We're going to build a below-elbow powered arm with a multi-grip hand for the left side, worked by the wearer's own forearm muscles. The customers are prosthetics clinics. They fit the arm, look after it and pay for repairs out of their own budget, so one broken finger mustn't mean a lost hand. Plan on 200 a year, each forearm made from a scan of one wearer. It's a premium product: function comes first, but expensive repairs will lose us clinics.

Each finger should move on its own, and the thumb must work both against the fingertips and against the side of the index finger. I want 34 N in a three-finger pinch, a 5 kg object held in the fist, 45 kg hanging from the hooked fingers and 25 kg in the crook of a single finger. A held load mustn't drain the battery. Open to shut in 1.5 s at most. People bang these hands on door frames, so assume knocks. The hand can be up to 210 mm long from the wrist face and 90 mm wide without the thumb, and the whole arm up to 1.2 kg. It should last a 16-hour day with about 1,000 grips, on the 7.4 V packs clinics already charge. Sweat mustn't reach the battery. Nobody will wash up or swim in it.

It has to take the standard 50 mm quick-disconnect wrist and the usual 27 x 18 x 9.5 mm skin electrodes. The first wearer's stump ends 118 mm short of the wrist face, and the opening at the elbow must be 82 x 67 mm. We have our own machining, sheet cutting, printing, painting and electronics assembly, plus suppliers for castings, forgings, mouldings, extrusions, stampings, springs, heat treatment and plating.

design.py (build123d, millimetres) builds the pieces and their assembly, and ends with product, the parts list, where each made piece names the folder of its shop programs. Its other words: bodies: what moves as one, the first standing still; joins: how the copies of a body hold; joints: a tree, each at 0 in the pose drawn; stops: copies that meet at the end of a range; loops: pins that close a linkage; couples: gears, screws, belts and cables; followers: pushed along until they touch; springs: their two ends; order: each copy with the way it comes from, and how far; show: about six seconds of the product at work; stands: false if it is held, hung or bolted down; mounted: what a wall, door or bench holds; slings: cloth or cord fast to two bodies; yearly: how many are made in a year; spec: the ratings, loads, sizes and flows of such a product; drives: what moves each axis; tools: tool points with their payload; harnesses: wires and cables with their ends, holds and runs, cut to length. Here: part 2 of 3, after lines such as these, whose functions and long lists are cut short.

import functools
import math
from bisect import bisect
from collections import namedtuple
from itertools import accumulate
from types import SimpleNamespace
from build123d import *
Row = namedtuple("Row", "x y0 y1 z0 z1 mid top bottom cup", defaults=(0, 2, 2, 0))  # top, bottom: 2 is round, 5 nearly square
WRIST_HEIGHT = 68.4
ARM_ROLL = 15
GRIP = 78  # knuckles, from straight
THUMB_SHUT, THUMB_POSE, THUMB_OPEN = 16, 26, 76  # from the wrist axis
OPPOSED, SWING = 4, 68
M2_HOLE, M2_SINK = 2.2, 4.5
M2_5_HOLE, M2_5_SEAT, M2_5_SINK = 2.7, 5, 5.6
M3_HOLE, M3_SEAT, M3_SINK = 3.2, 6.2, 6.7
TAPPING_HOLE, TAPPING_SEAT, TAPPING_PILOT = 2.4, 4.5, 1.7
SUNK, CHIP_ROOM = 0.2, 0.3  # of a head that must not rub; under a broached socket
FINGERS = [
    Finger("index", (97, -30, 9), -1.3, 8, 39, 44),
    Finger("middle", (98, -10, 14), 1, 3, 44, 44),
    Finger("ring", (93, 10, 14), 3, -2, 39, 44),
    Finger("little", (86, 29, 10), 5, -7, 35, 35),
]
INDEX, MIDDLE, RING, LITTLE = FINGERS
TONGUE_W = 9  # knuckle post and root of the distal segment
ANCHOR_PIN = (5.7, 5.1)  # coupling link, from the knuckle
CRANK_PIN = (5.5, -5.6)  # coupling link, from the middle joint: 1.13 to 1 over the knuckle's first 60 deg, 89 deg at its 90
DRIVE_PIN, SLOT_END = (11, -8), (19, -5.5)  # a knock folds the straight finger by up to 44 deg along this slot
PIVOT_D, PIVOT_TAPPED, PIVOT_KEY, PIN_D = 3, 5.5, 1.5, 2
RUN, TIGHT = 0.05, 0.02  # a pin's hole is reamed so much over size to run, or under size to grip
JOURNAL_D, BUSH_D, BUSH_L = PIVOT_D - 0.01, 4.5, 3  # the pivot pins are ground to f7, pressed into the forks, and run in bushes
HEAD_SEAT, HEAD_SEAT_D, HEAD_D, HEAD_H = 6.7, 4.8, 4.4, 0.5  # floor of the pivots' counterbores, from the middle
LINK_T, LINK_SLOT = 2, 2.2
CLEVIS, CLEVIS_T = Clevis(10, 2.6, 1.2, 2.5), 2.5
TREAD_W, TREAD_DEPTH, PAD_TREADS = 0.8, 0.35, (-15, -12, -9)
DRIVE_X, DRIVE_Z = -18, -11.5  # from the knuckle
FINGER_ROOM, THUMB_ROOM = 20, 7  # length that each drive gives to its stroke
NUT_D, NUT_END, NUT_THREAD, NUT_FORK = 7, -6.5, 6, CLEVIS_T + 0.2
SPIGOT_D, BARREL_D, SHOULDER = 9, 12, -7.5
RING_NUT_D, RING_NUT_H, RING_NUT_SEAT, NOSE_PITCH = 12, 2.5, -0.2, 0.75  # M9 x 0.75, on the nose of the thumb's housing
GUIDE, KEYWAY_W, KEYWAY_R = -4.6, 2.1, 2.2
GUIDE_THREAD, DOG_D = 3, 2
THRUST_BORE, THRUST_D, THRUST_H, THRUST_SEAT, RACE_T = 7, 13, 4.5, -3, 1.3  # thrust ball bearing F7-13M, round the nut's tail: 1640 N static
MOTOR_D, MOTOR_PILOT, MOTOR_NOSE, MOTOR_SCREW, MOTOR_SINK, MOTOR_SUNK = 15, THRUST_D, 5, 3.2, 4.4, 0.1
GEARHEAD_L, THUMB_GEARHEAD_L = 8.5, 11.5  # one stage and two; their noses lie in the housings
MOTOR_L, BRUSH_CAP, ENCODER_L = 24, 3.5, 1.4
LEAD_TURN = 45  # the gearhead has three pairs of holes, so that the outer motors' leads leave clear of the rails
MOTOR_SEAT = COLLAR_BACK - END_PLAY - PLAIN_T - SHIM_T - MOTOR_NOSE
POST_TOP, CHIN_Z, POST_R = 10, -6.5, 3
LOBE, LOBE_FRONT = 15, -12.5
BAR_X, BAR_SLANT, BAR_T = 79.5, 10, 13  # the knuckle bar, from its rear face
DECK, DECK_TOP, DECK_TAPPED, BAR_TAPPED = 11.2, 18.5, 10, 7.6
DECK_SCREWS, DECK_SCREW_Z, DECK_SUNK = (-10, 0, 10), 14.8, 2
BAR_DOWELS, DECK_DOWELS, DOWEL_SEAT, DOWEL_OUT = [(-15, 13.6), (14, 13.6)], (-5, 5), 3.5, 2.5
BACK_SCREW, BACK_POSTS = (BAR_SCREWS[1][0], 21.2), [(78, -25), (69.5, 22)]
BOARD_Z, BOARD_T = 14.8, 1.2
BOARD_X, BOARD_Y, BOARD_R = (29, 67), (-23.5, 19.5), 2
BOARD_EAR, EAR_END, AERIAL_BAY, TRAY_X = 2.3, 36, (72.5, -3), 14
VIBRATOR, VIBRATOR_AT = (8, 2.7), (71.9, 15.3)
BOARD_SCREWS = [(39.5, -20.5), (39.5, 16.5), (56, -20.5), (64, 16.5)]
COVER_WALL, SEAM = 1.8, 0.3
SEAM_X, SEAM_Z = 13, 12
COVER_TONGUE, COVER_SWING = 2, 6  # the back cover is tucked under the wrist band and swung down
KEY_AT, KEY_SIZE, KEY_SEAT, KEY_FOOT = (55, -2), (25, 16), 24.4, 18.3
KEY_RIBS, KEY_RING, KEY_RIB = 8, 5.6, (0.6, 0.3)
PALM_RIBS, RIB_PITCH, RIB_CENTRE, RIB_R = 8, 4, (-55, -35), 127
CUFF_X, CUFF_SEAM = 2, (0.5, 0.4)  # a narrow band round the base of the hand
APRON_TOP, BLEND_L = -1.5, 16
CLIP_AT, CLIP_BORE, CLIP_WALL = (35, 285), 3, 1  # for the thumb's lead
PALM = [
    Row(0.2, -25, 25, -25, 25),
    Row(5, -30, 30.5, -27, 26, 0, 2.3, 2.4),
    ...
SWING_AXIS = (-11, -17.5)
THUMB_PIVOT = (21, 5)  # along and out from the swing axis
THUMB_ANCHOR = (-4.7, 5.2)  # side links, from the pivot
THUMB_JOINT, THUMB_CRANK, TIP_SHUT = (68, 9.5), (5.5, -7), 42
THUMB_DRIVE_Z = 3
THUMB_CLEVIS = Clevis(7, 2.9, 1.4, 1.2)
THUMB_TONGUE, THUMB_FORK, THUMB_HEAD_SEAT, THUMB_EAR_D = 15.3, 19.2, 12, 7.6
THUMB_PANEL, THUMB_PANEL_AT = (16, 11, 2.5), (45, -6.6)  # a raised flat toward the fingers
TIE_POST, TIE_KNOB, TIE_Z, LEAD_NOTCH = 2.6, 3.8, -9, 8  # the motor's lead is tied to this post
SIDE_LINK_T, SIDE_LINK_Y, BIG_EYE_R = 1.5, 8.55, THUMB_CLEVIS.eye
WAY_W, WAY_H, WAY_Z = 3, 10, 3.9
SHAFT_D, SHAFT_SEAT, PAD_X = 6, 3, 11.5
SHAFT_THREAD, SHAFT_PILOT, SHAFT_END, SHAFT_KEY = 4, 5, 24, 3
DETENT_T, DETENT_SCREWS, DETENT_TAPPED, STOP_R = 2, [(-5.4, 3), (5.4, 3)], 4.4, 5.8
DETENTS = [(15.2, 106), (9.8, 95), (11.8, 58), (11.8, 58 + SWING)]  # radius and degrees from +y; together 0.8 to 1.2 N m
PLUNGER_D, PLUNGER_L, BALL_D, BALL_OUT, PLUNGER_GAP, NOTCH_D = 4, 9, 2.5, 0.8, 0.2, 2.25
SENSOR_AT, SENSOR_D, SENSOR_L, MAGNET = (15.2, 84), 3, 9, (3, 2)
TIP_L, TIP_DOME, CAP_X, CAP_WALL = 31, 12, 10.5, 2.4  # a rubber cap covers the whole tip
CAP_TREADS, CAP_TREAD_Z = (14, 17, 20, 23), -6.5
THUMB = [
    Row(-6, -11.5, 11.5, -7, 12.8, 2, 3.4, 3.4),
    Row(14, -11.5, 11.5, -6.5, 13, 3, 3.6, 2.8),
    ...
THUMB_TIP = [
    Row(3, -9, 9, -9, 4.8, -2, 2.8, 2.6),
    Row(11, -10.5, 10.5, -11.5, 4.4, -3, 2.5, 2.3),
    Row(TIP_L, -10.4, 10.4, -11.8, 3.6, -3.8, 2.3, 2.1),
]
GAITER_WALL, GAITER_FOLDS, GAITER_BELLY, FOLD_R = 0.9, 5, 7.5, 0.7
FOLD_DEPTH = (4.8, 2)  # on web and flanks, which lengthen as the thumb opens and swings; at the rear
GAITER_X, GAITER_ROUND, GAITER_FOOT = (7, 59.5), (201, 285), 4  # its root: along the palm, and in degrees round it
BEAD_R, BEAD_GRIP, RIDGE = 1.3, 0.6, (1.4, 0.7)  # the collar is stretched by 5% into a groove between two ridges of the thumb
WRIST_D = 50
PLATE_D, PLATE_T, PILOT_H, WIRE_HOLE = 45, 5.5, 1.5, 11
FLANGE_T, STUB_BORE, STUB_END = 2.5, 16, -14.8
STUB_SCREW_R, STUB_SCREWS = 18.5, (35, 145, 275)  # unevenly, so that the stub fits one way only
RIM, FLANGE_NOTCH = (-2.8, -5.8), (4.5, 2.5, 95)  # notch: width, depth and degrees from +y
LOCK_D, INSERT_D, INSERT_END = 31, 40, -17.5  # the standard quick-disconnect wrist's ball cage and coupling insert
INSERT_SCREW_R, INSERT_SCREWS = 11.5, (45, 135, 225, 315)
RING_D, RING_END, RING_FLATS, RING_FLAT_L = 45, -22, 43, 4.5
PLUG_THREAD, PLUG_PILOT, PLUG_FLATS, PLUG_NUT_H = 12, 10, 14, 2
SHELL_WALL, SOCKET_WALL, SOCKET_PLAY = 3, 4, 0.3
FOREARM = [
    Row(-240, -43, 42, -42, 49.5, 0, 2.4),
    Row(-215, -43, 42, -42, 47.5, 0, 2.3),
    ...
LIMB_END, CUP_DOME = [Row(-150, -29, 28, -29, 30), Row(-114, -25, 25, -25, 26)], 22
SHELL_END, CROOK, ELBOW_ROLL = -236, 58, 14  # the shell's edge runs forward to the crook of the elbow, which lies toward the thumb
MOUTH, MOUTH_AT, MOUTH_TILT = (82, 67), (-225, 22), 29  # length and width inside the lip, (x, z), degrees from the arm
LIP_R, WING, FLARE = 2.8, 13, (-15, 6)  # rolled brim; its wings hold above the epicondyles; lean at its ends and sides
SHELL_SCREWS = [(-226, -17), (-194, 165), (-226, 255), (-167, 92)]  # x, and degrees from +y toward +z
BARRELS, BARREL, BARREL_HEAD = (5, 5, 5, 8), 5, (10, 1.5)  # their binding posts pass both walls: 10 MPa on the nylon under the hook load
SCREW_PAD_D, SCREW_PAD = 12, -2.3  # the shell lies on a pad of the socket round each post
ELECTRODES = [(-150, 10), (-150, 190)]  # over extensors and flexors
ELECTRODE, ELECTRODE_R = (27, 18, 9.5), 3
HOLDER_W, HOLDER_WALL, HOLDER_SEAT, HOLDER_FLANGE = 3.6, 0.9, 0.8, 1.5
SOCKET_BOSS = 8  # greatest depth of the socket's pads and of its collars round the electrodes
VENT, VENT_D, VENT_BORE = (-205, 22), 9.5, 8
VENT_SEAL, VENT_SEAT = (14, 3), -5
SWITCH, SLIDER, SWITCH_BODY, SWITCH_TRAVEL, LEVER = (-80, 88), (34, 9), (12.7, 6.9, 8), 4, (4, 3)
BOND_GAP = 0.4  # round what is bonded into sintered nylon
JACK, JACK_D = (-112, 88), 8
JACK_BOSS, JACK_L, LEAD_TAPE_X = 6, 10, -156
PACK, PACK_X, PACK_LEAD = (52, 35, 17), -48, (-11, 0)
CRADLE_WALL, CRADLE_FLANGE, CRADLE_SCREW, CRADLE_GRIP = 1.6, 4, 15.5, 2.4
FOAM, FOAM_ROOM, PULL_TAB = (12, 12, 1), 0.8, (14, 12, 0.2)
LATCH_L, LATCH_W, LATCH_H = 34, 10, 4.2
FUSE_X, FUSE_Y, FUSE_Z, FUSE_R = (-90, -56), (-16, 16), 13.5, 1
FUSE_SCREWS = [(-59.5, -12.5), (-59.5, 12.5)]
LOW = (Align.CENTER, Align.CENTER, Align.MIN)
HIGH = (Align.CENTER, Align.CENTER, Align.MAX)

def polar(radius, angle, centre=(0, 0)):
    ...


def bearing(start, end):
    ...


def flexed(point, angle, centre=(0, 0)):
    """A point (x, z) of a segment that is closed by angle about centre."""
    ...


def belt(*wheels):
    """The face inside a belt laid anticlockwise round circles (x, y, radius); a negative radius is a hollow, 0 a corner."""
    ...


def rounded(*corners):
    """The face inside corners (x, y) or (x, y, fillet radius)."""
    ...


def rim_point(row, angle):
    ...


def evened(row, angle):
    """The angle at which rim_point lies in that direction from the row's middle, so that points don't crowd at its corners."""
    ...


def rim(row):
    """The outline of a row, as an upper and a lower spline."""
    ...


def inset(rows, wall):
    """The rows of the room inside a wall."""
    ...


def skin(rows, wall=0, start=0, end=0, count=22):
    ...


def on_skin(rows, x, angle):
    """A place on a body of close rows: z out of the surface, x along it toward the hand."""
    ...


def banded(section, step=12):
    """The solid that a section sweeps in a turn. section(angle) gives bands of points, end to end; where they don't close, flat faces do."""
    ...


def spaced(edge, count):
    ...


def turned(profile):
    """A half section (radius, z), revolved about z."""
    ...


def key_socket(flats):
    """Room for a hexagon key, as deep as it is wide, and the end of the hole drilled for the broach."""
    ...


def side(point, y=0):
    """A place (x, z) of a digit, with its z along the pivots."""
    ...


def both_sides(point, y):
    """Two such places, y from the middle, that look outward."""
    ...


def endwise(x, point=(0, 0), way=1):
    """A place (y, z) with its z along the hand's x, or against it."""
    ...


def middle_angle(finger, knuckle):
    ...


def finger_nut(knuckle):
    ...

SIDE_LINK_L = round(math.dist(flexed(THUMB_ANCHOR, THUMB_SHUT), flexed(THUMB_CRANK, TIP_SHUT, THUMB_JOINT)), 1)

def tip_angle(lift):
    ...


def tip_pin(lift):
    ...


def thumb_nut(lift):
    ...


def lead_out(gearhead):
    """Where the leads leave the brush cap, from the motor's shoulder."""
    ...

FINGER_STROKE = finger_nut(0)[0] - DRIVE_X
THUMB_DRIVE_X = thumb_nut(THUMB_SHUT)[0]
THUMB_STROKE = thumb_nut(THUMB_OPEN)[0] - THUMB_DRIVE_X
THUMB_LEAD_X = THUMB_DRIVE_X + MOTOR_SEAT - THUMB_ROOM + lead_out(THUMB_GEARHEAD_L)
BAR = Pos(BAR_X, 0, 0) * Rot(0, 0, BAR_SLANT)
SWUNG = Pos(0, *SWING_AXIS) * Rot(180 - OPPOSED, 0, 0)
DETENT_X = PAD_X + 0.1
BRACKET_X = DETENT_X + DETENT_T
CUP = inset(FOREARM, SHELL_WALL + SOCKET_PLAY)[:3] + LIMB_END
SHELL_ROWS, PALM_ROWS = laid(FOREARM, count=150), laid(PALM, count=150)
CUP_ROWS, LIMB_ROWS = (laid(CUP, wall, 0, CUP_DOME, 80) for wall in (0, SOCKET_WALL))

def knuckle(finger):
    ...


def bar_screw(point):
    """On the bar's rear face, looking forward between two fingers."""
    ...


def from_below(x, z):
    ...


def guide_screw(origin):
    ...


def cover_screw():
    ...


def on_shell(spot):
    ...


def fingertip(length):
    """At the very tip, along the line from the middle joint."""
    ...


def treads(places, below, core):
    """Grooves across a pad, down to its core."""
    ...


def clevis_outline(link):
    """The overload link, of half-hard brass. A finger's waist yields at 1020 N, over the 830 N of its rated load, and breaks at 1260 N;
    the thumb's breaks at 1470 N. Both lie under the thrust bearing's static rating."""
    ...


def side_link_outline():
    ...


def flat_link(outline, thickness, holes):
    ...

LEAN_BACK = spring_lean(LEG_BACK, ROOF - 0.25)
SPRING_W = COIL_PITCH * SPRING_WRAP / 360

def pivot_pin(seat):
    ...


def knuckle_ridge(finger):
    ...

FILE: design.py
def board_outline():
    (x0, x1), (y0, y1), neck = BOARD_X, BOARD_Y, EAR_END + BOARD_EAR
    return rounded(
        (x0, y0 - BOARD_EAR, 0.5), (EAR_END, y0 - BOARD_EAR), (neck, y0, 1), (x1, y0, BOARD_R),
        (x1, y1, BOARD_R), (neck, y1, 1), (EAR_END, y1 + BOARD_EAR), (x0, y1 + BOARD_EAR, 0.5),
    )


def bare_board(outline, screws, hole):
    with BuildPart() as board:
        with BuildSketch():
            add(outline)
        extrude(amount=BOARD_T)
        with Locations(*screws):
            Hole(hole / 2)
    return board.part


def make_control_board():
    return bare_board(board_outline(), BOARD_SCREWS, M2_HOLE)


def make_vibrator():
    r, high = VIBRATOR[0] / 2, VIBRATOR[1]
    return turned([(0, 0), (r, 0), (r, high, 0.4), (0, high)])


# ================================================================ covers
@functools.cache
def palm_skin(wall=0):
    return skin(PALM, wall)


def gaiter_root(angle, margin=0):
    """A place on the palm, so far outside the gaiter's root; z is out of the skin. The angle runs round the thumb, 90 at its back."""
    (rear, front), (outer, inner), more = GAITER_X, GAITER_ROUND, 1.7 * margin
    root = Row(0, inner + more, outer - more, front + margin, rear - margin, (rear + front) / 2, 3.8, 2.8)
    _, turn, x = rim_point(root, evened(root, angle))
    return Plane(on_skin(PALM_ROWS, x, evened(PALM_ROWS[bisect([row.x for row in PALM_ROWS], x)], turn)))


def thumb_opening(angle, margin=1):
    root, middle = gaiter_root(angle, margin), Pos(sum(GAITER_X) / 2, 0, 0) * Rot(sum(GAITER_ROUND) / 2 - 90, 0, 0)
    inside, outside = ((middle * Pos(*polar(8, angle + 90), z)).position for z in (8, 60))
    points = [inside, root.offset(-COVER_WALL - 1).origin, root.offset(2).origin, outside]
    return list(zip(points, points[1:]))


def gaiter_line(angle):
    """The line that the folds wave about, from the palm to the middle of the collar."""
    start = gaiter_root(angle).offset(GAITER_WALL / 2).origin
    end = (SWUNG * hinged(THUMB_PIVOT, -THUMB_POSE) * Pos(rim_point(inset(THUMB, BEAD_GRIP - BEAD_R)[2], evened(THUMB[2], angle)))).position
    out = (gaiter_root(angle + 20).origin - gaiter_root(angle - 20).origin).cross(end - start).normalized()
    return Edge.make_spline([start, (start + end) / 2 + out * GAITER_BELLY * ((1 + math.sin(math.radians(angle))) / 2) ** 1.3, end])


@functools.cache
def gaiter_section(angle):
    """Its outside from the foot to the collar, and its inside from there back: round crests with straight flanks between."""
    line, before, after = (gaiter_line(angle + turn) for turn in (0, -5, 5))
    depth = FOLD_DEPTH[0] + (FOLD_DEPTH[1] - FOLD_DEPTH[0]) * max(0, math.sin(math.radians(angle + 20))) ** 2
    pitch = (1 - (BEAD_R + 1.2) / line.length) / (2 * GAITER_FOLDS)
    walls = {1: [], -1: []}
    for k in range(-1, 2 * GAITER_FOLDS + 1):
        s, crest = min(max(k + 0.5, 0), 2 * GAITER_FOLDS) * pitch, 1 if k % 2 else -1
        round_it = (after @ s - before @ s).normalized()
        out = round_it.cross(line % s).normalized()
        along = out.cross(round_it)
        step = pitch * line.length * along.dot(line % s)
        radius = max(0.4 * step, FOLD_R)
        slope = math.degrees(math.atan2(depth - 2 * radius, step) + math.asin(2 * radius / math.hypot(depth - 2 * radius, step)))
        normals = [out * up + along * crest * on for up, on in (polar(1, slope * f) for f in (-1, -0.5, 0, 0.5, 1))]
        for way, bands in walls.items():
            if 0 <= k < 2 * GAITER_FOLDS:
                bands.append([line @ s + out * crest * (depth / 2 - radius) + normal * (crest * radius + way * GAITER_WALL / 2) for normal in normals])
            else:  # mitred to the foot and the neck
                flank, other = (normals[-1], gaiter_root(angle).z_dir) if k < 0 else (normals[0], out)
                bands.append([line @ s + (flank + other) / (1 + flank.dot(other)) * way * GAITER_WALL / 2])
    sole, instep = ([gaiter_root(angle, GAITER_FOOT * f).offset(z).origin for f in (1, 0.5)] for z in (0, GAITER_WALL))
    bead = [line @ 1 - along * back + out * up for back, up in (polar(BEAD_R, turn) for turn in range(20, 341, 40))]
    outer, inner = ([band for a, b in zip(bands, bands[1:]) for band in ([a[-1], b[0]], b)][:-1] for bands in (walls[1], [band[::-1] for band in walls[-1][::-1]]))
    outside = [[sole[0], instep[0]], [*instep, outer[0][0]], *outer, [outer[-1][-1], bead[0]], bead[:5]]
    return outside, [bead[4:], [bead[-1], inner[0][0]], *inner, [inner[-1][-1], *sole[::-1]]]


def hand_shell(*pads):
    """The wall of both covers, up to the knuckle bar; pads stay standing inside it."""
    with BuildPart() as shell:
        add(palm_skin())
        add(palm_skin(COVER_WALL).cut(*pads), mode=Mode.SUBTRACT)
        split(bisect_by=Plane(BAR * endwise(-0.1)), keep=Keep.BOTTOM)
    return shell.part


def palm_ribs():
    """They cross the palm and run on round the edge of the hand."""
    with BuildPart() as ribs:
        with BuildSketch(Plane.XY.offset(SEAM_Z - 3)):
            with Locations(RIB_CENTRE):
                for k in range(PALM_RIBS):
                    radius = RIB_R - k * RIB_PITCH
                    Circle(radius)
                    Circle(radius - 1.4, mode=Mode.SUBTRACT)
            add(rounded((15, 42), (BAR_X, 42), (BAR_X, -32), (15, -32)), mode=Mode.INTERSECT)
        extrude(amount=-40)
        add(palm_skin(0.5), mode=Mode.SUBTRACT)
        add(banded(lambda angle: thumb_opening(angle, GAITER_FOOT + 0.5)), mode=Mode.SUBTRACT)  # a plain seat for the gaiter
    return ribs.part


def cuff_seam(angle):
    (wide, deep), place = CUFF_SEAM, on_skin(PALM_ROWS, CUFF_X, evened(PALM_ROWS[bisect([row.x for row in PALM_ROWS], CUFF_X)], angle))
    points = [(place * Pos(x * wide / 2, 0, z)).position for x, z in ((-1, 1), (-1, -deep), (1, -deep), (1, 1), (-1, 1))]
    return list(zip(points, points[1:]))


def palm_apron():
    """The palm's front wall, which rises between the knuckle mounts."""
    with BuildPart() as apron:
        with Locations(BAR * Pos(0, 0, APRON_TOP)):
            Box(2 * COVER_WALL, 100, 20, align=HIGH)
        with BuildSketch(*[Plane(knuckle(finger) * endwise(0, (0, DRIVE_Z + LOBE / 2))) for finger in FINGERS]):
            RectangleRounded(LOBE + 2, 2 * LOBE + 1, POST_R + 0.5)
        extrude(amount=-30, mode=Mode.SUBTRACT)
    return apron.part


LEAD_CLIP = on_skin(PALM_ROWS, *CLIP_AT) * endwise(0, (0, -COVER_WALL - CLIP_BORE / 2 - 0.6))


def make_palm_cover():
    screws = [knuckle(finger) * cover_screw() for finger in (INDEX, LITTLE)]
    with BuildPart() as cover:
        add(hand_shell(palm_apron(), *[Solid.make_cylinder(3.2, 8, Plane(place).offset(-2.3)) for place in screws]))
        with Locations((SEAM_X, 0, SEAM_Z)):
            Box(90, 90, 20, align=(Align.MIN, Align.CENTER, Align.MIN), mode=Mode.SUBTRACT)
        add(palm_ribs(), mode=Mode.SUBTRACT)
        add(banded(cuff_seam), mode=Mode.SUBTRACT)
        add(banded(thumb_opening), mode=Mode.SUBTRACT)
        with BuildSketch(Plane(LEAD_CLIP)):  # the wires go in one by one through its slit
            Circle(CLIP_BORE / 2 + CLIP_WALL)
            Rectangle(CLIP_BORE + 2 * CLIP_WALL, CLIP_BORE, align=(Align.CENTER, Align.MIN))
            Circle(CLIP_BORE / 2, mode=Mode.SUBTRACT)
            Rectangle(0.8, CLIP_BORE, align=(Align.CENTER, Align.MAX), mode=Mode.SUBTRACT)
        extrude(amount=1.5, both=True)
        with Locations(endwise(0)):  # the wrist plate centres it
            Cylinder(PLATE_D / 2 + 0.2, 3, align=LOW, mode=Mode.SUBTRACT)
        with Locations(endwise(0, SWING_AXIS)):  # way in for the thumb shaft
            Cylinder(3.8, 4, align=LOW, mode=Mode.SUBTRACT)
        with Locations(*screws):
            CounterSinkHole(M2_HOLE / 2, M2_SINK / 2, 3, 90)
    return cover.part


def make_back_cover():
    posts = [Solid.make_cylinder(2, 8, Plane((*point, DECK_TOP))) for point in BACK_POSTS]
    posts.append(Solid.make_box(12, 6.4, 8, Plane((BAR_X - 8, BACK_SCREW[0] - 3.4, DECK_TOP))))
    with BuildPart() as pad:
        with BuildSketch(Plane((*KEY_AT, KEY_SEAT - 1.2))):
            Ellipse(KEY_SIZE[0] / 2 + 1.5, KEY_SIZE[1] / 2 + 1.5)
        extrude(amount=4)
    with BuildPart() as catch:  # lies under the wrist band
        with BuildSketch(Plane.XZ):
            add(rounded((SEAM_X + 0.6, 21.5), (SEAM_X + 2.6, 21.5), (SEAM_X + 2.6, 25.4), (SEAM_X - COVER_TONGUE, 25.4), (SEAM_X - COVER_TONGUE, 22.6)))
        extrude(amount=8, both=True)
        add(palm_skin(COVER_WALL + 0.02) + Solid.make_box(3, 20, 8, Plane((SEAM_X + 0.6, -10, 20))), mode=Mode.INTERSECT)
    with BuildPart() as blends:  # the knuckles' ridges run out in the cover
        for finger in FINGERS:
            with BuildSketch(Plane(BAR * endwise(-0.3))):
                add(knuckle_ridge(finger))
            extrude(amount=BLEND_L, dir=(-1, 0.02 * finger.roll, -0.07))
        add(palm_skin(COVER_WALL / 2), mode=Mode.SUBTRACT)
    with BuildPart() as cover:
        add(hand_shell(pad.part, *posts))
        add(blends.part)
        with Locations((SEAM_X + SEAM, 0, SEAM_Z + SEAM)):
            Box(90, 90, 20, align=(Align.MIN, Align.CENTER, Align.MIN), mode=Mode.INTERSECT)
        add(catch.part)
        with BuildSketch(Plane(BAR * Plane.XZ.location)):  # the front corners swing past the knuckle bar
            add(rounded((-0.9, SEAM_Z), (1, SEAM_Z), (1, BACK_SCREW[1]), (0, BACK_SCREW[1])))
        extrude(amount=50, both=True, mode=Mode.SUBTRACT)
        with BuildSketch(Plane((*KEY_AT, KEY_SEAT))):
            Ellipse(KEY_SIZE[0] / 2 + 0.2, KEY_SIZE[1] / 2 + 0.2)
        extrude(amount=4, mode=Mode.SUBTRACT)
        with Locations(KEY_AT):
            Hole(5.5)
        with Locations(BAR * bar_screw(BACK_SCREW)):
            Hole(TAPPING_PILOT / 2, 9)
    return cover.part


def make_programme_key():
    with BuildPart() as key:
        with BuildSketch():
            Ellipse(KEY_SIZE[0] / 2, KEY_SIZE[1] / 2)
        extrude(amount=1.4)
        with BuildSketch(Plane.XY.offset(1.4)):  # ring and spokes round the button
            with PolarLocations(KEY_RING, KEY_RIBS):
                Rectangle(KEY_SIZE[0], KEY_RIB[0], align=(Align.MIN, Align.CENTER))
            Ellipse(KEY_SIZE[0] / 2 - 0.8, KEY_SIZE[1] / 2 - 0.6, mode=Mode.INTERSECT)
            Circle(KEY_RING + KEY_RIB[0] / 2)
            Circle(KEY_RING - KEY_RIB[0] / 2, mode=Mode.SUBTRACT)
        extrude(amount=KEY_RIB[1])
        add(turned([(0, 1.9), (3, 1.9, 6), (5, 1.4), (5, 0.5), (1.9, 0.5), (1.4, KEY_FOOT - KEY_SEAT), (0, KEY_FOOT - KEY_SEAT)]))
    return key.part


def make_thumb_gaiter():  # a bellows of 40 Shore A: its folds open, and only the collar is stretched
    with BuildPart() as gaiter:
        add(banded(lambda angle: sum(gaiter_section(angle), [])))
    return gaiter.part


# ================================================================ thumb
BRACKET_PIN = flexed(THUMB_ANCHOR, 0, THUMB_PIVOT)
BOSS_R, BOSS_W = 3.4, THUMB_FORK - 0.4
NOTCHES = [polar(radius, angle + OPPOSED - 180) for radius, angle in sorted({(r, a + swung) for r, a in DETENTS for swung in (0, SWING)})]
MAGNET_AT = polar(SENSOR_AT[0], SENSOR_AT[1] + OPPOSED - 180)


def bracket_outline():
    return belt((BRACKET_X, -5.5, 0), (THUMB_PIVOT[0], -1.3, 4.2), (*THUMB_PIVOT, 4.2), (*BRACKET_PIN, 2.6), (BRACKET_X, 8, 0))


def detent_outline():
    """Round the screws, the outer notches and the magnet."""
    left, right = DETENT_SCREWS
    return belt((*left, 3), (*NOTCHES[2], 2.4), (*MAGNET_AT, 2.6), (*NOTCHES[5], 2.4), (*polar(SENSOR_AT[0] - 6, -38), 7.3), (*NOTCHES[6], 2.2), (*NOTCHES[4], 2.2), (*right, 3))


def stop_slot():
    with BuildSketch() as slot:
        with BuildLine():
            path = CenterArc((0, 0), STOP_R, -90 - SWING / 2, SWING)
        SlotArc(path, KEYWAY_W)
    return slot.sketch


def make_thumb_bracket():
    with BuildPart() as bracket:
        with BuildSketch(Plane.XZ):
            add(bracket_outline())
        extrude(amount=THUMB_TONGUE / 2, both=True)
        with Locations(side(THUMB_PIVOT)):
            Cylinder(BOSS_R, BOSS_W)
        with Locations(side(THUMB_PIVOT)):
            Hole(BUSH_D / 2)
        with Locations(side(BRACKET_PIN)):
            Hole((PIVOT_D - TIGHT) / 2)
        with Locations(endwise(BRACKET_X, way=-1)):
            Hole(SHAFT_THREAD / 2)
            Hole(SHAFT_D / 2, SHAFT_PILOT)
        with Locations(*[endwise(BRACKET_X, point, -1) for point in DETENT_SCREWS]):  # M2
            Hole(1, DETENT_TAPPED)
    return bracket.part


def make_detent_plate():
    with BuildPart() as plate:
        with BuildSketch():
            add(detent_outline())
            add(stop_slot(), mode=Mode.SUBTRACT)
        extrude(amount=DETENT_T)
        Hole(SHAFT_D / 2 + 0.15)
        with Locations(MAGNET_AT):
            Hole(MAGNET[0] / 2 + 0.15)
        with Locations(*NOTCHES):
            Cone(NOTCH_D / 2, 0, NOTCH_D / 2, align=LOW, mode=Mode.SUBTRACT)
        with Locations(*[Location((*point, 0), (180, 0, 0)) for point in DETENT_SCREWS]):
            CounterSinkHole(M2_HOLE / 2, M2_SINK / 2 + SUNK, 3, 90)
    return plate.part


def shaft_profile():
    """The plain shank runs on into the bracket and takes the bending, 140 MPa in the tripod grip; the thread beyond only holds it in."""
    r, thread, shoulder = (SHAFT_D - 0.03) / 2, SHAFT_THREAD / 2, BRACKET_X + SHAFT_PILOT
    return [(thread - 0.5, SHAFT_END), (thread, SHAFT_END - 0.5), (thread, shoulder), (r - 0.2, shoulder), (r, shoulder - 0.2), (r, SHAFT_SEAT), (3.7, SHAFT_SEAT), (3.7, 0.6)]


def groove(inner, outer, z0, z1):
    return turned([(inner / 2, z0), (outer / 2, z0), (outer / 2, z1), (inner / 2, z1)])


SHAFT_RELIEF = (3, BRACKET_X + SHAFT_PILOT, 1.2)  # diameter, from, width


def make_thumb_shaft():
    profile, (root, start, width) = shaft_profile(), SHAFT_RELIEF
    with BuildPart() as shaft:
        add(turned([(0, SHAFT_END), *profile, (0, profile[-1][1])]))
        add(groove(root, SHAFT_D, start, start + width), mode=Mode.SUBTRACT)
        with Locations(from_below(0, profile[-1][1])):
            add(key_socket(SHAFT_KEY), mode=Mode.SUBTRACT)
    return shaft.part


def thumb_outside():
    """The thumb body's skin, with the bosses of its pivots."""
    with BuildPart() as body:
        add(skin(THUMB, count=8))
        with BuildSketch(Plane.XZ.offset(-15)):
            add(belt((0, 0, 4.5), (16, -4, 4), (56.5, -3, 5), (*THUMB_JOINT, 4.5), (58, 13, 4), (14, 11, 5)))
        extrude(amount=30, mode=Mode.INTERSECT)
        collar = inset(THUMB, -RIDGE[1])[2]
        for way in (1, -1):  # ridges either side of the gaiter's collar
            extrude(Face(rim(collar._replace(x=collar.x + way * BEAD_R))), amount=RIDGE[0], dir=(way, 0, 0))
        with Locations(*both_sides((0, 0), THUMB_HEAD_SEAT), *both_sides(THUMB_JOINT, THUMB_HEAD_SEAT)):
            Cylinder(THUMB_EAR_D / 2, 5, align=HIGH)
        with BuildSketch(Plane((THUMB_PANEL_AT[0], 0, THUMB_PANEL_AT[1]))):
            RectangleRounded(*THUMB_PANEL)
        extrude(amount=2)
        with Locations((THUMB_LEAD_X + TIE_POST, 0, TIE_Z)):
            add(turned([(0, 4), (TIE_POST / 2, 4), (TIE_POST / 2, -1.6), (TIE_KNOB / 2, -2.2), (TIE_KNOB / 2, -3.2, 0.8), (0, -3.2)]))
    return body.part


def thumb_room(bore):
    """The rear fork, and all that lies between it and the front one."""
    shoulder, web = THUMB_DRIVE_X + SHOULDER, RING_NUT_SEAT - SHOULDER
    with BuildPart() as room:
        with Locations(endwise(shoulder, (0, THUMB_DRIVE_Z))):
            Cylinder(MOTOR_D / 2 + 0.3, shoulder, align=HIGH)
            Cylinder(bore / 2, web, align=LOW)
        with BuildSketch(Plane(endwise(0, (0, WAY_Z)))):
            RectangleRounded(THUMB_FORK, WAY_H, 0.8)
        extrude(amount=shoulder)
        with BuildSketch(Plane(endwise(shoulder, (0, WAY_Z)))):  # ways of the side links
            with GridLocations(THUMB_FORK - WAY_W, 0, 2, 1):
                RectangleRounded(WAY_W, WAY_H, 0.8)
        extrude(amount=web)
        with Locations((8, 0, 5)):
            Box(24, THUMB_FORK, 30, align=(Align.MAX, Align.CENTER, Align.CENTER))
        with BuildSketch(Plane((THUMB_LEAD_X + TIE_POST / 2 - 0.1, 0, -2))):  # notch for the motor's lead
            RectangleRounded(12, LEAD_NOTCH, 1, align=(Align.MAX, Align.CENTER))
        extrude(amount=-12)
    return room.part


def thumb_front_fork():
    web = THUMB_DRIVE_X + RING_NUT_SEAT
    with BuildPart() as fork:
        with BuildSketch(Plane.XZ):
            add(rounded((web, -10), (85, -10), (85, 20), (web + 2, 20), (web + 2, 11.5, 1), (web, 10.5, 1)))
        extrude(amount=THUMB_FORK / 2, both=True)
    return fork.part


def make_thumb_body():
    with BuildPart() as body:
        add(thumb_outside())
        add(thumb_room(SPIGOT_D), mode=Mode.SUBTRACT)
        add(thumb_front_fork(), mode=Mode.SUBTRACT)
        with Locations(side((0, 0)), side(THUMB_JOINT)):
            Hole((JOURNAL_D - TIGHT) / 2)
        with Locations(guide_screw((THUMB_DRIVE_X, THUMB_DRIVE_Z))):  # M3
            Hole(GUIDE_THREAD / 2, LOBE / 2)
    return body.part


def make_thumb_tip():
    with BuildPart() as tip:
        add(skin(THUMB_TIP, end=TIP_DOME))
        split(bisect_by=Plane.YZ.offset(CAP_X), keep=Keep.BOTTOM)
        add(skin(THUMB_TIP, CAP_WALL + 0.03, end=TIP_DOME))  # core of the cap
        with BuildSketch(Plane.XZ):
            add(belt((0, 0, 4.2), (*THUMB_CRANK, 3.4), (5.8, -1, 4)))
        extrude(amount=THUMB_TONGUE / 2, both=True)
        with BuildSketch(Plane.XZ.offset(THUMB_TONGUE / 2), Plane.XZ.offset(-THUMB_TONGUE / 2 - 5)):  # room for fork and links
            add(rounded((-5, 9), (-5, -14), (9, -14), (9, -4, 4), (5, 1, 4), (5, 9)))
        extrude(amount=5, mode=Mode.SUBTRACT)
        with Locations(side((0, 0))):
            Cylinder(BOSS_R, BOSS_W)
        with BuildSketch(Plane.XZ):  # room for nut and clevis link
            add(rounded((-6, -1.5), (-6, -14), (9, -14), (9, -2.4), (0, -2.4)))
        extrude(amount=NUT_D / 2 + 0.3, both=True, mode=Mode.SUBTRACT)
        with Locations(*both_sides(THUMB_CRANK, CLEVIS_T / 2 + 0.2)):  # bosses back the clevis link while its pin is pressed in
            Cylinder(BIG_EYE_R, 3, align=LOW)
        with Locations(side((0, 0)), side(THUMB_CRANK)):
            Hole((PIVOT_D + RUN) / 2)
    return tip.part


def cap_outside():
    with BuildPart() as cap:
        add(skin(THUMB_TIP, end=TIP_DOME))
        split(bisect_by=Plane.YZ.offset(CAP_X), keep=Keep.TOP)
        add(treads(CAP_TREADS, CAP_TREAD_Z, skin(THUMB_TIP, TREAD_DEPTH, end=TIP_DOME)), mode=Mode.SUBTRACT)
    return cap.part


def make_thumb_pad():
    with BuildPart() as pad:
        add(cap_outside())
        add(skin(THUMB_TIP, CAP_WALL, end=TIP_DOME), mode=Mode.SUBTRACT)
    return pad.part


def make_thumb_link():
    return flat_link(side_link_outline(), SIDE_LINK_T, [(0, PIVOT_D + RUN), (SIDE_LINK_L, PIVOT_D + RUN)])


def make_thumb_clevis_link():
    return flat_link(clevis_outline(THUMB_CLEVIS), CLEVIS_T, [(0, PIN_D + RUN), (THUMB_CLEVIS.length, PIVOT_D - TIGHT)])


def make_thumb_pivot_pin():
    return pivot_pin(THUMB_HEAD_SEAT)


def make_thumb_link_pin():  # as long as the fork allows, which no stock dowel is
    return dowel(PIVOT_D, BOSS_W)


# ================================================================ wrist
STOP_PIN, SENSOR = polar(STOP_R, 90 - OPPOSED - SWING / 2, SWING_AXIS), polar(*SENSOR_AT, SWING_AXIS)
PLUNGERS = [polar(*detent, SWING_AXIS) for detent in DETENTS]
SHAFT_RECESS_R = 5.3
ENCODER_RECESS, ENCODER_RECESS_AT = (15.6, 1.5), (20.3, -2.1)  # behind the little finger's motor


def thumb_pad_outline():
    """The sensor lies half in its edge."""
    return belt((*SWING_AXIS, 4.8), (*PLUNGERS[2], 2.9), (*PLUNGERS[0], 2.9), (*PLUNGERS[3], 2.8))

def make_wrist_plate():
    with BuildPart() as plate:
        Cylinder(PLATE_D / 2, PLATE_T, align=LOW)
        Cylinder(STUB_BORE / 2 - 0.02, PILOT_H, align=HIGH)
        with Locations(SWING_AXIS):
            Cylinder(SHAFT_RECESS_R, SHAFT_SEAT, align=LOW, mode=Mode.SUBTRACT)
        with Locations((*ENCODER_RECESS_AT, PLATE_T)):
            Cylinder(ENCODER_RECESS[0] / 2, ENCODER_RECESS[1], align=HIGH, mode=Mode.SUBTRACT)
        with BuildSketch(Plane.XY.offset(SHAFT_SEAT)):
            add(thumb_pad_outline())
        extrude(amount=PAD_X - SHAFT_SEAT)
        Hole(WIRE_HOLE / 2)
        with Locations(SWING_AXIS):
            Hole(SHAFT_D / 2)
        with Locations(STOP_PIN):
            Hole((PIN_D - TIGHT) / 2)
        with Locations(*[(y, DECK_SCREW_Z) for y in DECK_DOWELS]):
            Hole((PIN_D + RUN) / 2)
        with Locations(SENSOR):
            Hole(SENSOR_D / 2 + 0.05)
        with Locations(*PLUNGERS):  # M4
            Hole(PLUNGER_D / 2)
        with Locations(*[polar(STUB_SCREW_R, angle) for angle in STUB_SCREWS]):  # M2.5
            Hole(1.25)
        with Locations(*[(y, DECK_SCREW_Z) for y in DECK_SCREWS]):
            Hole(M3_HOLE / 2)
            Cylinder(M3_SEAT / 2, DECK_SUNK, align=LOW, mode=Mode.SUBTRACT)
    return plate.part


def make_wrist_stub():
    r, cage, bore = WRIST_D / 2, LOCK_D / 2, STUB_BORE / 2
    wide, deep, angle = FLANGE_NOTCH
    with BuildPart() as stub:
        add(turned([
            (6, STUB_END), (cage - 1, STUB_END), (cage, STUB_END + 1), (cage, -FLANGE_T), (r - 0.5, -FLANGE_T), (r, 0.5 - FLANGE_T), (r, 0),
            (bore + 0.3, 0), (bore, -0.3), (bore, STUB_END + 2), (6, STUB_END + 2),
        ]))
        with Locations(*[Location((*polar(STUB_SCREW_R, angle), -FLANGE_T), (180, 0, 0)) for angle in STUB_SCREWS]):
            CounterSinkHole(M2_5_HOLE / 2, M2_5_SINK / 2, 3, 90)
        with PolarLocations(r, 1, angle):
            Box(2 * deep, wide, 8, mode=Mode.SUBTRACT)
    return stub.part


def make_coupling_insert():  # the arm's half: the hand is pushed in and clicks round; a full turn releases it
    r, body, bore, floor = WRIST_D / 2, INSERT_D / 2 - 0.03, LOCK_D / 2 + 0.03, STUB_END - 0.2
    with BuildPart() as insert:
        add(turned([
            (6, INSERT_END), (body - 0.6, INSERT_END), (body, INSERT_END + 0.6), (body, RIM[1]), (r - 0.3, RIM[1]), (r, RIM[1] + 0.3), (r, RIM[0]),
            (bore + 0.8, RIM[0]), (bore, RIM[0] - 0.8), (bore, floor), (6, floor),
        ]))
        with Locations(*[(*polar(INSERT_SCREW_R, angle), floor) for angle in INSERT_SCREWS]):
            CounterSinkHole(M3_HOLE / 2, M3_SINK / 2, 3, 90)
    return insert.part


RING_TOP = RIM[1] - 0.2
RESIN_GROOVES = [(RING_D - 1.6, z, 2) for z in (-17, -20.5)]  # diameter, from, width


def ring_outside():
    r = RING_D / 2
    return [(r, RING_TOP), (r, RING_END + 0.3), (r - 0.3, RING_END)]


def ring_inside():
    r = INSERT_D / 2
    return [(r + 0.4, RING_TOP), (r, RING_TOP - 0.4), (r, INSERT_END), (PLUG_PILOT / 2, INSERT_END)]


def make_lamination_ring():  # takes the coupling insert of the standard quick-disconnect wrist
    with BuildPart() as ring:
        add(turned([*ring_outside(), (PLUG_PILOT / 2, RING_END), *ring_inside()[::-1]]))
        for root, start, width in RESIN_GROOVES:
            add(groove(root, WRIST_D, start, start + width), mode=Mode.SUBTRACT)
        with Locations(*[(way * (RING_FLATS / 2 + 1), 0, RING_END) for way in (1, -1)]):  # flats key it in the epoxy against turning
            Box(2, 20, RING_FLAT_L, align=LOW, mode=Mode.SUBTRACT)
        with Locations(*[polar(INSERT_SCREW_R, angle) for angle in INSERT_SCREWS]):  # M3
            Hole(1.5, -RING_END)
        with Locations(*[(0, y, RING_END + CRADLE_GRIP) for y in (CRADLE_SCREW, -CRADLE_SCREW)]):
            Hole(TAPPING_HOLE / 2, CRADLE_GRIP)
            Cylinder(TAPPING_SEAT / 2, 3, align=LOW, mode=Mode.SUBTRACT)
    return ring.part


CONTACTS = [(3.5, STUB_END + 2), (3.5, -10), (2.5, -10), (2.5, -7.5), (1.5, -7.5), (1.5, -5)]
PLUG_SEAT = RING_END - CRADLE_FLANGE
PLUG_BACK, PLUG_NUT_SEAT = PLUG_SEAT - 4, RING_END - SUNK - PLUG_NUT_H


def make_coaxial_socket():
    r, neck = STUB_BORE / 2 - 0.02, WIRE_HOLE / 2 - 0.2
    bush = [(neck - 0.9, -PILOT_H), (neck - 0.9, PLATE_T + 0.3, 0.5), (neck, PLATE_T + 0.3), (neck, -PILOT_H)]  # lines the plate's hole
    return turned([*[(radius + 0.05, z + 0.2 * (k > 0)) for k, (radius, z) in enumerate(CONTACTS)], (0, -4.8), (0, -PILOT_H), *bush, (r, -PILOT_H), (r, STUB_END + 2)])


def make_coaxial_plug():
    r, pilot = PLUG_THREAD / 2, PLUG_PILOT / 2 - 0.03
    with BuildPart() as plug:
        add(turned([(0, PLUG_SEAT), (r, PLUG_SEAT), (r, RING_END - 0.2), (pilot, RING_END - 0.2), (pilot, INSERT_END - 1), (3.5, INSERT_END), *CONTACTS[1:], (0, -5)]))
        with BuildSketch(Plane.XY.offset(PLUG_BACK)):
            RegularPolygon(PLUG_FLATS / 2, 6, major_radius=False)
        extrude(amount=PLUG_SEAT - PLUG_BACK)
    return plug.part


def make_plug_nut():
    with BuildPart() as nut:
        with BuildSketch():
            RegularPolygon(PLUG_FLATS / 2, 6, major_radius=False)
        extrude(amount=PLUG_NUT_H)
        Hole(PLUG_THREAD / 2)
    return nut.part


# ================================================================ forearm
def edge_x(angle):
    """Where the shell ends."""
    return SHELL_END + CROOK * ((1 + math.sin(math.radians(angle - ELBOW_ROLL))) / 2) ** 2.5


def beyond_shell(angle):
    """Section of all that lies behind the shell's edge, which is square to its skin."""
    edge = on_skin(SHELL_ROWS, edge_x(angle), angle)
    points = [Vector(SHELL_END - 30, *polar(65, angle)), *[(edge * Pos(0, 0, z)).position for z in (4, -6)], Vector(SHELL_END, *polar(5, angle))]
    return list(zip(points, points[1:]))


def make_forearm_shell():
    long, wide, high = SWITCH_BODY
    switch, seat = on_shell(SWITCH), RING_D + BOND_GAP
    pads = [
        Solid.make_box(long + 4, wide + 4, high + 2, Plane(switch * Pos(-long / 2 - 2, -wide / 2 - 2, -high - 1.6))),
        Solid.make_cylinder(6.5, JACK_BOSS + 1, Plane(on_shell(JACK)).offset(-JACK_BOSS)),
    ]
    with BuildPart() as shell:
        add(skin(FOREARM))
        add(skin(FOREARM, SHELL_WALL).cut(*pads, Solid.make_cylinder(40, 20, Plane.YZ.offset(RING_END - 2))), mode=Mode.SUBTRACT)
        add(banded(beyond_shell), mode=Mode.SUBTRACT)
        with Locations(endwise(RING_END)):  # seat of the lamination ring
            Cylinder(seat / 2, 20, align=LOW, mode=Mode.SUBTRACT)
            Cylinder(RING_D / 2 - 1, 10, mode=Mode.SUBTRACT)
        with Locations(endwise(0)):  # epoxy fills these grooves and the ring's, and keys the two together
            for _, start, width in RESIN_GROOVES:
                add(groove(INSERT_D, seat + 1.4, start, start + width), mode=Mode.SUBTRACT)
        with BuildSketch(Plane(switch)):
            SlotOverall(SLIDER[0] + SWITCH_TRAVEL + 1, SLIDER[1] + 1)
        extrude(amount=4, mode=Mode.SUBTRACT)
        with Locations(switch):
            Box(long + BOND_GAP, wide + BOND_GAP, high + 0.1, align=HIGH, mode=Mode.SUBTRACT)
            Box(long - 4, wide - 1, 14, align=HIGH, mode=Mode.SUBTRACT)  # its plug passes
        with Locations(*[on_shell(screw) * Pos(SCREW_PAD_D / 2 + 1, 0, SCREW_PAD) for screw in SHELL_SCREWS]):  # ways of the socket's pads
            Box(36, SCREW_PAD_D + 1, 3, align=(Align.MAX, Align.CENTER, Align.MAX), mode=Mode.SUBTRACT)
        for spot, hole, flat in [(JACK, JACK_D + BOND_GAP, 10.6), (VENT, VENT_D + BOND_GAP, 11.8), *[(screw, BARREL + 0.2, 8.2) for screw in SHELL_SCREWS]]:
            with Locations(on_shell(spot)):
                Hole(hole / 2, 8)
                Cylinder(flat / 2, 3, align=LOW, mode=Mode.SUBTRACT)
    return shell.part


POST_SEATS = [on_shell(screw) * Pos(0, 0, -length - 0.1) for screw, length in zip(SHELL_SCREWS, BARRELS)]  # the screws squeeze the nylon by 0.1 at most
MOUTH_PLACE = Rot(ELBOW_ROLL, 0, 0) * Pos(MOUTH_AT[0], -0.5, MOUTH_AT[1]) * Rot(0, -MOUTH_TILT, 0)


def lip(angle):
    """The middle of the brim's roll: z the way that the wall runs out, x away from the limb."""
    turn = 90 + ELBOW_ROLL - angle
    ahead, aside = polar(1, turn)
    centre = Pos((MOUTH[0] / 2 + LIP_R) * ahead, (MOUTH[1] / 2 + LIP_R) * aside, WING * aside**2 * (1 - 0.4 * ahead))
    return MOUTH_PLACE * centre * Rot(0, 0, turn) * Rot(0, FLARE[0] * ahead**2 + FLARE[1] * aside**2, 0)


def socket_section(angle):
    """From the tip of the cup to the step behind the shell's edge, over the brim and its roll, and down the inside."""
    def root(rows, turn=0):
        return Plane(on_skin(rows, edge_x(angle + turn) - 2 * SEAM, angle + turn))

    def cup(rows):
        start = root(rows).origin
        return spaced(Edge.make_spline([start, *[rim_point(row, angle) for row in rows if row.x > start.X + 1]]), 24)

    def brim(rows, end):
        return spaced(Edge.make_spline([root(rows).origin, end], [rearward, Plane(lip(angle)).z_dir]), 6)

    rearward = root(SHELL_ROWS).z_dir.cross(root(SHELL_ROWS, -1).origin - root(SHELL_ROWS, 1).origin).normalized()
    roll = [(lip(angle) * Rot(0, -turn, 0) * Pos(LIP_R, 0, 0)).position for turn in range(0, 181, 30)]
    outer_cup, outer_brim = cup(CUP_ROWS), brim(SHELL_ROWS, roll[0])
    return [outer_cup[::-1], [outer_cup[0], outer_brim[0]], outer_brim, roll, brim(LIMB_ROWS, roll[-1])[::-1], cup(LIMB_ROWS)]


def round_electrode(margin):
    with BuildSketch() as outline:
        RectangleRounded(ELECTRODE[0] + 2 * margin, ELECTRODE[1] + 2 * margin, ELECTRODE_R + margin)
    return outline.sketch


def make_inner_socket():  # sintered nylon from the scan of the limb
    seats = [Plane(on_skin(CUP_ROWS, *site)).offset(HOLDER_SEAT) for site in ELECTRODES]
    with BuildPart() as socket:
        with BuildSketch(*seats):  # collars with flats for the electrodes' holders
            add(round_electrode(HOLDER_W + HOLDER_FLANGE))
        extrude(amount=-SOCKET_BOSS)
        with Locations(*[on_shell(screw) * Pos(0, 0, SCREW_PAD) for screw in SHELL_SCREWS]):  # pads under the shell's screws
            Cone((SCREW_PAD_D + SOCKET_BOSS) / 2, SCREW_PAD_D / 2, SOCKET_BOSS, align=HIGH)
        add(skin(CUP, SOCKET_WALL / 2, end=CUP_DOME), mode=Mode.SUBTRACT)  # both are rooted in the middle of the curved wall
        add(banded(socket_section))
        with BuildSketch(*seats):  # windows
            add(round_electrode(HOLDER_W + 0.05))
        extrude(amount=10, both=True, mode=Mode.SUBTRACT)
        with BuildSketch(*seats):
            add(round_electrode(HOLDER_W + HOLDER_FLANGE + 0.3))
        extrude(amount=3, mode=Mode.SUBTRACT)
        for seat, length in zip(POST_SEATS, BARRELS):  # the posts' heads lie sunk, clear of the skin
            with Locations(seat):
                Cylinder(BARREL / 2 + 0.1, length, align=LOW, mode=Mode.SUBTRACT)
                Cylinder(BARREL_HEAD[0] / 2 + 0.2, 5, align=HIGH, mode=Mode.SUBTRACT)
        with Locations(on_shell(VENT)):
            Hole(VENT_BORE / 2, 9)
            Hole(VENT_SEAL[0] / 2 + 0.2, -VENT_SEAT)
    return socket.part


def vent_profile():
    return [(VENT_D / 2, -2), (VENT_D / 2, 0), (5.7, 0), (5.7, 0.9)]


def make_vent_ring():
    return turned([(VENT_BORE / 2, -2), *vent_profile(), (VENT_BORE / 2, 0.9)])


def make_switch_slider():
    with BuildPart() as slider:
        with BuildSketch(Plane.XY.offset(0.2)):
            SlotOverall(*SLIDER)
        extrude(amount=4.4)
        fillet(slider.edges().group_by(Axis.Z)[-1], 3)
        Box(LEVER[0] + BOND_GAP, LEVER[1] + BOND_GAP, 3.4, align=LOW, mode=Mode.SUBTRACT)
    return slider.part


def make_switch_body():
    with BuildPart() as body:
        with Locations((0, 0, -0.1)):
            Box(*SWITCH_BODY, align=HIGH)
            Box(LEVER[0] + SWITCH_TRAVEL, LEVER[1] + 0.1, 3, align=HIGH, mode=Mode.SUBTRACT)
    return body.part


def make_switch_lever():
    with BuildPart() as lever:
        with Locations((0, 0, 3.4)):
            Box(*LEVER, 6.45, align=HIGH)
    return lever.part


def make_charging_socket():  # takes a 3.5 x 1.35 mm barrel plug
    r = JACK_D / 2
    return turned([(0, -JACK_L), (r, -JACK_L), (r, 0), (5.1, 0), (5.1, 1), (4.6, 1.5), (1.95, 1.5), (1.95, -7.5), (0.65, -7.5), (0.65, 0.5), (0, 0.5)])


def make_battery_cradle():
    long, wide, high = PACK
    top, back, front = high / 2 + FOAM_ROOM + CRADLE_WALL, PACK_X - long - 0.4, RING_END - CRADLE_FLANGE
    with BuildPart() as cradle:
        with BuildSketch(Plane.YZ.offset(RING_END)):
            SlotCenterToCenter(2 * CRADLE_SCREW, 9, rotation=90)
            RectangleRounded(wide + 1 + 2 * CRADLE_WALL, 2 * top, 4)
            Circle(PLUG_THREAD / 2 + 0.2, mode=Mode.SUBTRACT)
        extrude(amount=-CRADLE_FLANGE)
        with BuildSketch(Plane.YZ.offset(RING_END)):  # pocket of the coaxial plug's nut
            RegularPolygon(PLUG_FLATS / 2 + 0.2, 6, major_radius=False)
        extrude(amount=PLUG_NUT_SEAT - RING_END, mode=Mode.SUBTRACT)
        with BuildSketch(Plane.YZ.offset(front)):
            RectangleRounded(wide + 1 + 2 * CRADLE_WALL, 2 * top, 4)
            with Locations((0, FOAM_ROOM / 2)):
                RectangleRounded(wide + 1, high + FOAM_ROOM, 2.4, mode=Mode.SUBTRACT)
        extrude(amount=PACK_X - long + 8 - front)
        with BuildSketch():  # way for the coaxial plug and its leads
            with Locations(((front + PACK_X) / 2, 0)):
                Rectangle(front - PACK_X, wide - 6)
        extrude(amount=15, both=True, mode=Mode.SUBTRACT)
        with Locations((PACK_X, 0, 0)):
            Box(16, PLUG_FLATS + 4, 15, align=LOW, mode=Mode.SUBTRACT)
        with Locations(*[endwise(RING_END, (0, z)) for z in (CRADLE_SCREW, -CRADLE_SCREW)]):
            Cylinder(2.8, 8, align=HIGH)
            Hole(TAPPING_PILOT / 2, 8)
        with Locations(*[(*point, FUSE_Z) for point in FUSE_SCREWS]):  # posts of the fuse board
            Cylinder(2.5, FUSE_Z - top + 0.5, align=HIGH)
            Hole(TAPPING_PILOT / 2, 5)
        with BuildSketch(*[Plane.XZ.offset(y) for y in FUSE_Y]):  # hooks that its rear corners are tucked under
            rear, over = FUSE_X[0] - 0.2, FUSE_Z + BOARD_T + 0.2
            add(rounded((rear - 1.6, top - 0.8), (rear + 1.4, top - 0.8), (rear + 1.4, FUSE_Z), (rear, FUSE_Z), (rear, over), (rear + 1, over), (rear + 1, over + 1.2), (rear - 1.6, over + 1.2)))
        extrude(amount=1, both=True)
        with Locations((PACK_X + 1.2, wide / 2 - 0.5, 0), (PACK_X + 1.2, 0.5 - wide / 2, 0)):  # end stops
            Box(2, 3, 10)
        with Locations((back + LATCH_L, 0, -top)):
            Box(LATCH_L, LATCH_W + 2, 6, align=(Align.MAX, Align.CENTER, Align.CENTER), mode=Mode.SUBTRACT)
        with BuildSketch(Plane.XZ):  # latch: a finger from the elbow end presses it down
            floor, root = -high / 2, back + LATCH_L
            add(rounded((root, -top), (root, floor), (back, floor), (back, floor + LATCH_H), (back - 1, floor + LATCH_H), (back - 5.5, floor), (back - 5.5, -top)))
        extrude(amount=LATCH_W / 2, both=True)
    return cradle.part


def fuse_outline():
    (x0, x1), (y0, y1) = FUSE_X, FUSE_Y
    return rounded(*[(*corner, FUSE_R) for corner in ((x0, y0), (x1, y0), (x1, y1), (x0, y1))])


def make_fuse_board():
    return bare_board(fuse_outline(), FUSE_SCREWS, M2_5_HOLE)


def make_battery_pack():
    with BuildPart() as pack:
        Box(*PACK, align=(Align.MAX, Align.CENTER, Align.CENTER))
        fillet(pack.edges(), 2.5)
    return pack.part


def make_pull_tab():  # stuck on the pack
    free, wide, thick = PULL_TAB
    with BuildPart() as tab:
        with BuildSketch():
            RectangleRounded(2 * free, wide, 3)
        extrude(amount=thick)
    return tab.part


def make_foam_pad():
    with BuildPart() as pad:
        Box(*FOAM, align=LOW)
    return pad.part


ELECTRODE_FACE = -SOCKET_WALL - 1


def make_electrode():
    high = ELECTRODE[2]
    with BuildPart() as case:
        with BuildSketch(Plane.XY.offset(ELECTRODE_FACE)):
            add(round_electrode(0))
        extrude(amount=high - 0.5)
        fillet(case.edges().group_by(Axis.Z)[-1], 2)
        with Locations((-5, 0, ELECTRODE_FACE + high - 0.5)):  # gain dial
            Hole(2.5, 0.5)
    return case.part


def make_electrode_holder():  # its membrane seals the window, and lets the electrode follow the skin
    with BuildPart() as holder:
        with BuildSketch(Plane.XY.offset(-SOCKET_WALL)):
            add(round_electrode(HOLDER_W))
        extrude(amount=SOCKET_WALL + HOLDER_SEAT)
        with BuildSketch(Plane.XY.offset(HOLDER_SEAT)):
            add(round_electrode(HOLDER_W + HOLDER_FLANGE))
        extrude(amount=HOLDER_WALL)
        with BuildSketch(Plane.XY.offset(HOLDER_WALL - SOCKET_WALL)):  # trough between the lining and the sleeve
            add(round_electrode(HOLDER_W - HOLDER_WALL))
        extrude(amount=8, mode=Mode.SUBTRACT)
        with BuildSketch(Plane.XY.offset(HOLDER_WALL - SOCKET_WALL)):
            add(round_electrode(HOLDER_WALL))
        extrude(amount=3)
        with BuildSketch():
            add(round_electrode(0.03))
        extrude(amount=8, both=True, mode=Mode.SUBTRACT)
    return holder.part


def make_electrode_contact():
    with BuildPart() as contact:
        with BuildSketch():
            RectangleRounded(5, 13, 1.5)
        extrude(amount=-0.5)
    return contact.part


# ================================================================ standard parts
def screw(d, length, head, key):
    """head: its half section, from the shank round to the axis."""
    top = head[-1][1]
    with BuildPart() as piece:
        add(turned([(0, -length), (0.38 * d, -length), (d / 2, 0.12 * d - length), *head]))
        with BuildSketch(Plane.XY.offset(top)):
            if key:
                RegularPolygon(key / 2, 6, major_radius=False)
            else:
                Rectangle(d, 0.25 * d)
                Rectangle(0.25 * d, d)
        extrude(amount=-0.4 * d, mode=Mode.SUBTRACT)
    return piece.part


def cap_screw(length):
    return screw(2.5, length, [(1.25, 0), (2.25, 0), (2.25, 2.25), (2.05, 2.5), (0, 2.5)], 2)


def button_screw(d, length):
    return screw(d, length, [(d / 2, 0), (0.95 * d, 0), (0.95 * d, d / 12), (0.7 * d, 0.55 * d, 1.4), (0, 0.55 * d)], (d + 1) / 2)


def make_pivot_screw():
    return screw(2, 4, [(1, 0), (2, 0), (2, HEAD_H - 0.1), (1.9, HEAD_H), (0, HEAD_H)], 1.3)


def make_motor_screw():
    return screw(2, 3, [(1, 1 - MOTOR_SINK / 2), (1.9, 1.9 - MOTOR_SINK / 2), (1.9, 0), (0, 0)], 1.3)


def binding_post(length):
    """From under its head. It is blind, so that no sweat passes."""
    r, (head, high) = BARREL / 2, BARREL_HEAD
    with BuildPart() as post:
        add(turned([(0, -high), (head / 2, -high, 0.8), (head / 2, 0), (r, 0), (r, length), (2, length), (2, length - 5.4), (0, length - 5.4)]))
        with Locations((0, 0, -high)):
            Box(head, 1, 0.5, align=LOW, mode=Mode.SUBTRACT)
    return post.part


def pan_screw(d, length):
    return screw(d, length, [(d / 2, 0), (d / 2 + 1, 0), (d / 2 + 1, 0.8 * d, 0.9), (0, 0.8 * d)], 0)


def sunk_screw(d, length):
    return screw(d, length, [(d / 2, -0.62 * d), (1.12 * d, 0), (0, 0)], 0.6 * d)


def dowel(d, length):
    r, c = d / 2, d / 10
    return turned([(0, 0), (r - c, 0), (r, c), (r, length - c), (r - c, length), (0, length)])


def make_plunger_body():
    r, ball = PLUNGER_D / 2, BALL_D / 2
    with BuildPart() as body:
        add(turned([(0, -PLUNGER_L), (r - 0.3, -PLUNGER_L), (r, 0.3 - PLUNGER_L), (r, -0.3), (r - 0.3, 0), (ball - 0.02, 0), (ball - 0.02, -0.15), (ball + 0.05, -0.15), (ball + 0.05, -5.5), (0, -5.5)]))
        with Locations((0, 0, -PLUNGER_L)):
            Box(PLUNGER_D, 0.6, 0.7, align=LOW, mode=Mode.SUBTRACT)
    return body.part


def make_plunger_ball():
    with BuildPart() as ball:
        with Locations((0, 0, BALL_OUT - BALL_D / 2)):
            Sphere(BALL_D / 2)
    return ball.part


# ================================================================ places
HAND = Pos(0, 0, WRIST_HEIGHT) * Rot(0, 0, -90) * Rot(ARM_ROLL, 0, 0)
AXIAL = HAND * endwise(0)


def hinged(point, angle):
    return Pos(point[0], 0, point[1]) * Rot(0, angle, 0)


def spanning(start, end, thickness, y=0):
    """The place of a flat link from one pin to another."""
    return hinged(start, -bearing(start, end)) * Pos(0, y + thickness / 2, 0) * Rot(90, 0, 0)


def drive_places(frame, origin, nut, pin, room, gearhead, lead_side):
    housing = frame * hinged(origin, 90)
    seat = housing * Pos(0, 0, MOTOR_SEAT - room)
    motor = seat * Rot(0, 0, lead_side)
    return dict(
        housing=housing,
        thrust=housing * Pos(0, 0, THRUST_SEAT - room),
        seat=seat,
        motor=motor,
        shim=motor * Pos(0, 0, MOTOR_NOSE),
        encoder=motor * Pos(0, 0, MOTOR_NOSE - gearhead - MOTOR_L),
        leads=motor * endwise(MOTOR_D / 2, (0, lead_out(gearhead))),
        guide=frame * guide_screw(origin),
        nut=frame * hinged(nut, 90),
        clevis=frame * spanning(nut, pin, CLEVIS_T),
        drive_pin=frame * side(pin),
        drawn_out=nut[0] - origin[0],
    )


def finger_places(finger):
    base, bend = HAND * knuckle(finger), middle_angle(finger, GRIP)
    first = base * Rot(0, GRIP, 0)
    last = first * hinged((finger.first, 0), bend)
    crank = flexed(flexed(CRANK_PIN, bend, (finger.first, 0)), GRIP)
    lead_side = 180 + {INDEX: -LEAD_TURN, LITTLE: LEAD_TURN}.get(finger, 0)
    return SimpleNamespace(
        name=finger.name, base=base, first=first, last=last, stroke=FINGER_STROKE,
        pad=last * fingertip(finger.last),
        link=base * spanning(ANCHOR_PIN, crank, LINK_T),
        anchor=base * side(ANCHOR_PIN),
        crank=last * side(CRANK_PIN),
        spring=first * hinged((finger.first, 0), LEAN_BACK - 90) * side((0, 0), -SPRING_W / 2),
        **drive_places(base, (DRIVE_X, DRIVE_Z), finger_nut(GRIP), flexed(DRIVE_PIN, GRIP), FINGER_ROOM, GEARHEAD_L, lead_side),
    )


def thumb_places():
    base = HAND * SWUNG
    first = base * hinged(THUMB_PIVOT, -THUMB_POSE)
    last, pin = first * hinged(THUMB_JOINT, tip_angle(THUMB_POSE)), tip_pin(THUMB_POSE)
    return SimpleNamespace(
        name="thumb", base=base, first=first, last=last, stroke=THUMB_STROKE,
        links=[first * spanning(flexed(THUMB_ANCHOR, THUMB_POSE), pin, SIDE_LINK_T, y) for y in (SIDE_LINK_Y, -SIDE_LINK_Y)],
        anchor=base * side(BRACKET_PIN),
        crank=first * side(pin),
        **drive_places(first, (THUMB_DRIVE_X, THUMB_DRIVE_Z), thumb_nut(THUMB_POSE), pin, THUMB_ROOM, THUMB_GEARHEAD_L, 0),
    )


fingers, thumb = [finger_places(finger) for finger in FINGERS], thumb_places()
index, middle, ring, little = fingers
digits = [*fingers, thumb]
pivots = [place * side((0, 0), HEAD_SEAT + 0.05) for f in fingers for place in (f.first, f.last)]
thumb_pivots = [place * side((0, 0), THUMB_HEAD_SEAT + 0.05) for place in (thumb.first, thumb.last)]
bushes = [*[f.base * place for f in fingers for place in both_sides((0, 0), TONGUE_W / 2 - BUSH_L)], *[thumb.base * place for place in both_sides(THUMB_PIVOT, BOSS_W / 2 - BUSH_L)]]
plungers = [HAND * endwise(DETENT_X - PLUNGER_GAP, point) for point in PLUNGERS]
electrodes = [HAND * on_skin(CUP_ROWS, *site) for site in ELECTRODES]
switch, jack, vent = (HAND * on_shell(spot) for spot in (SWITCH, JACK, VENT))
shell_screws = [HAND * on_shell(spot) for spot in SHELL_SCREWS]
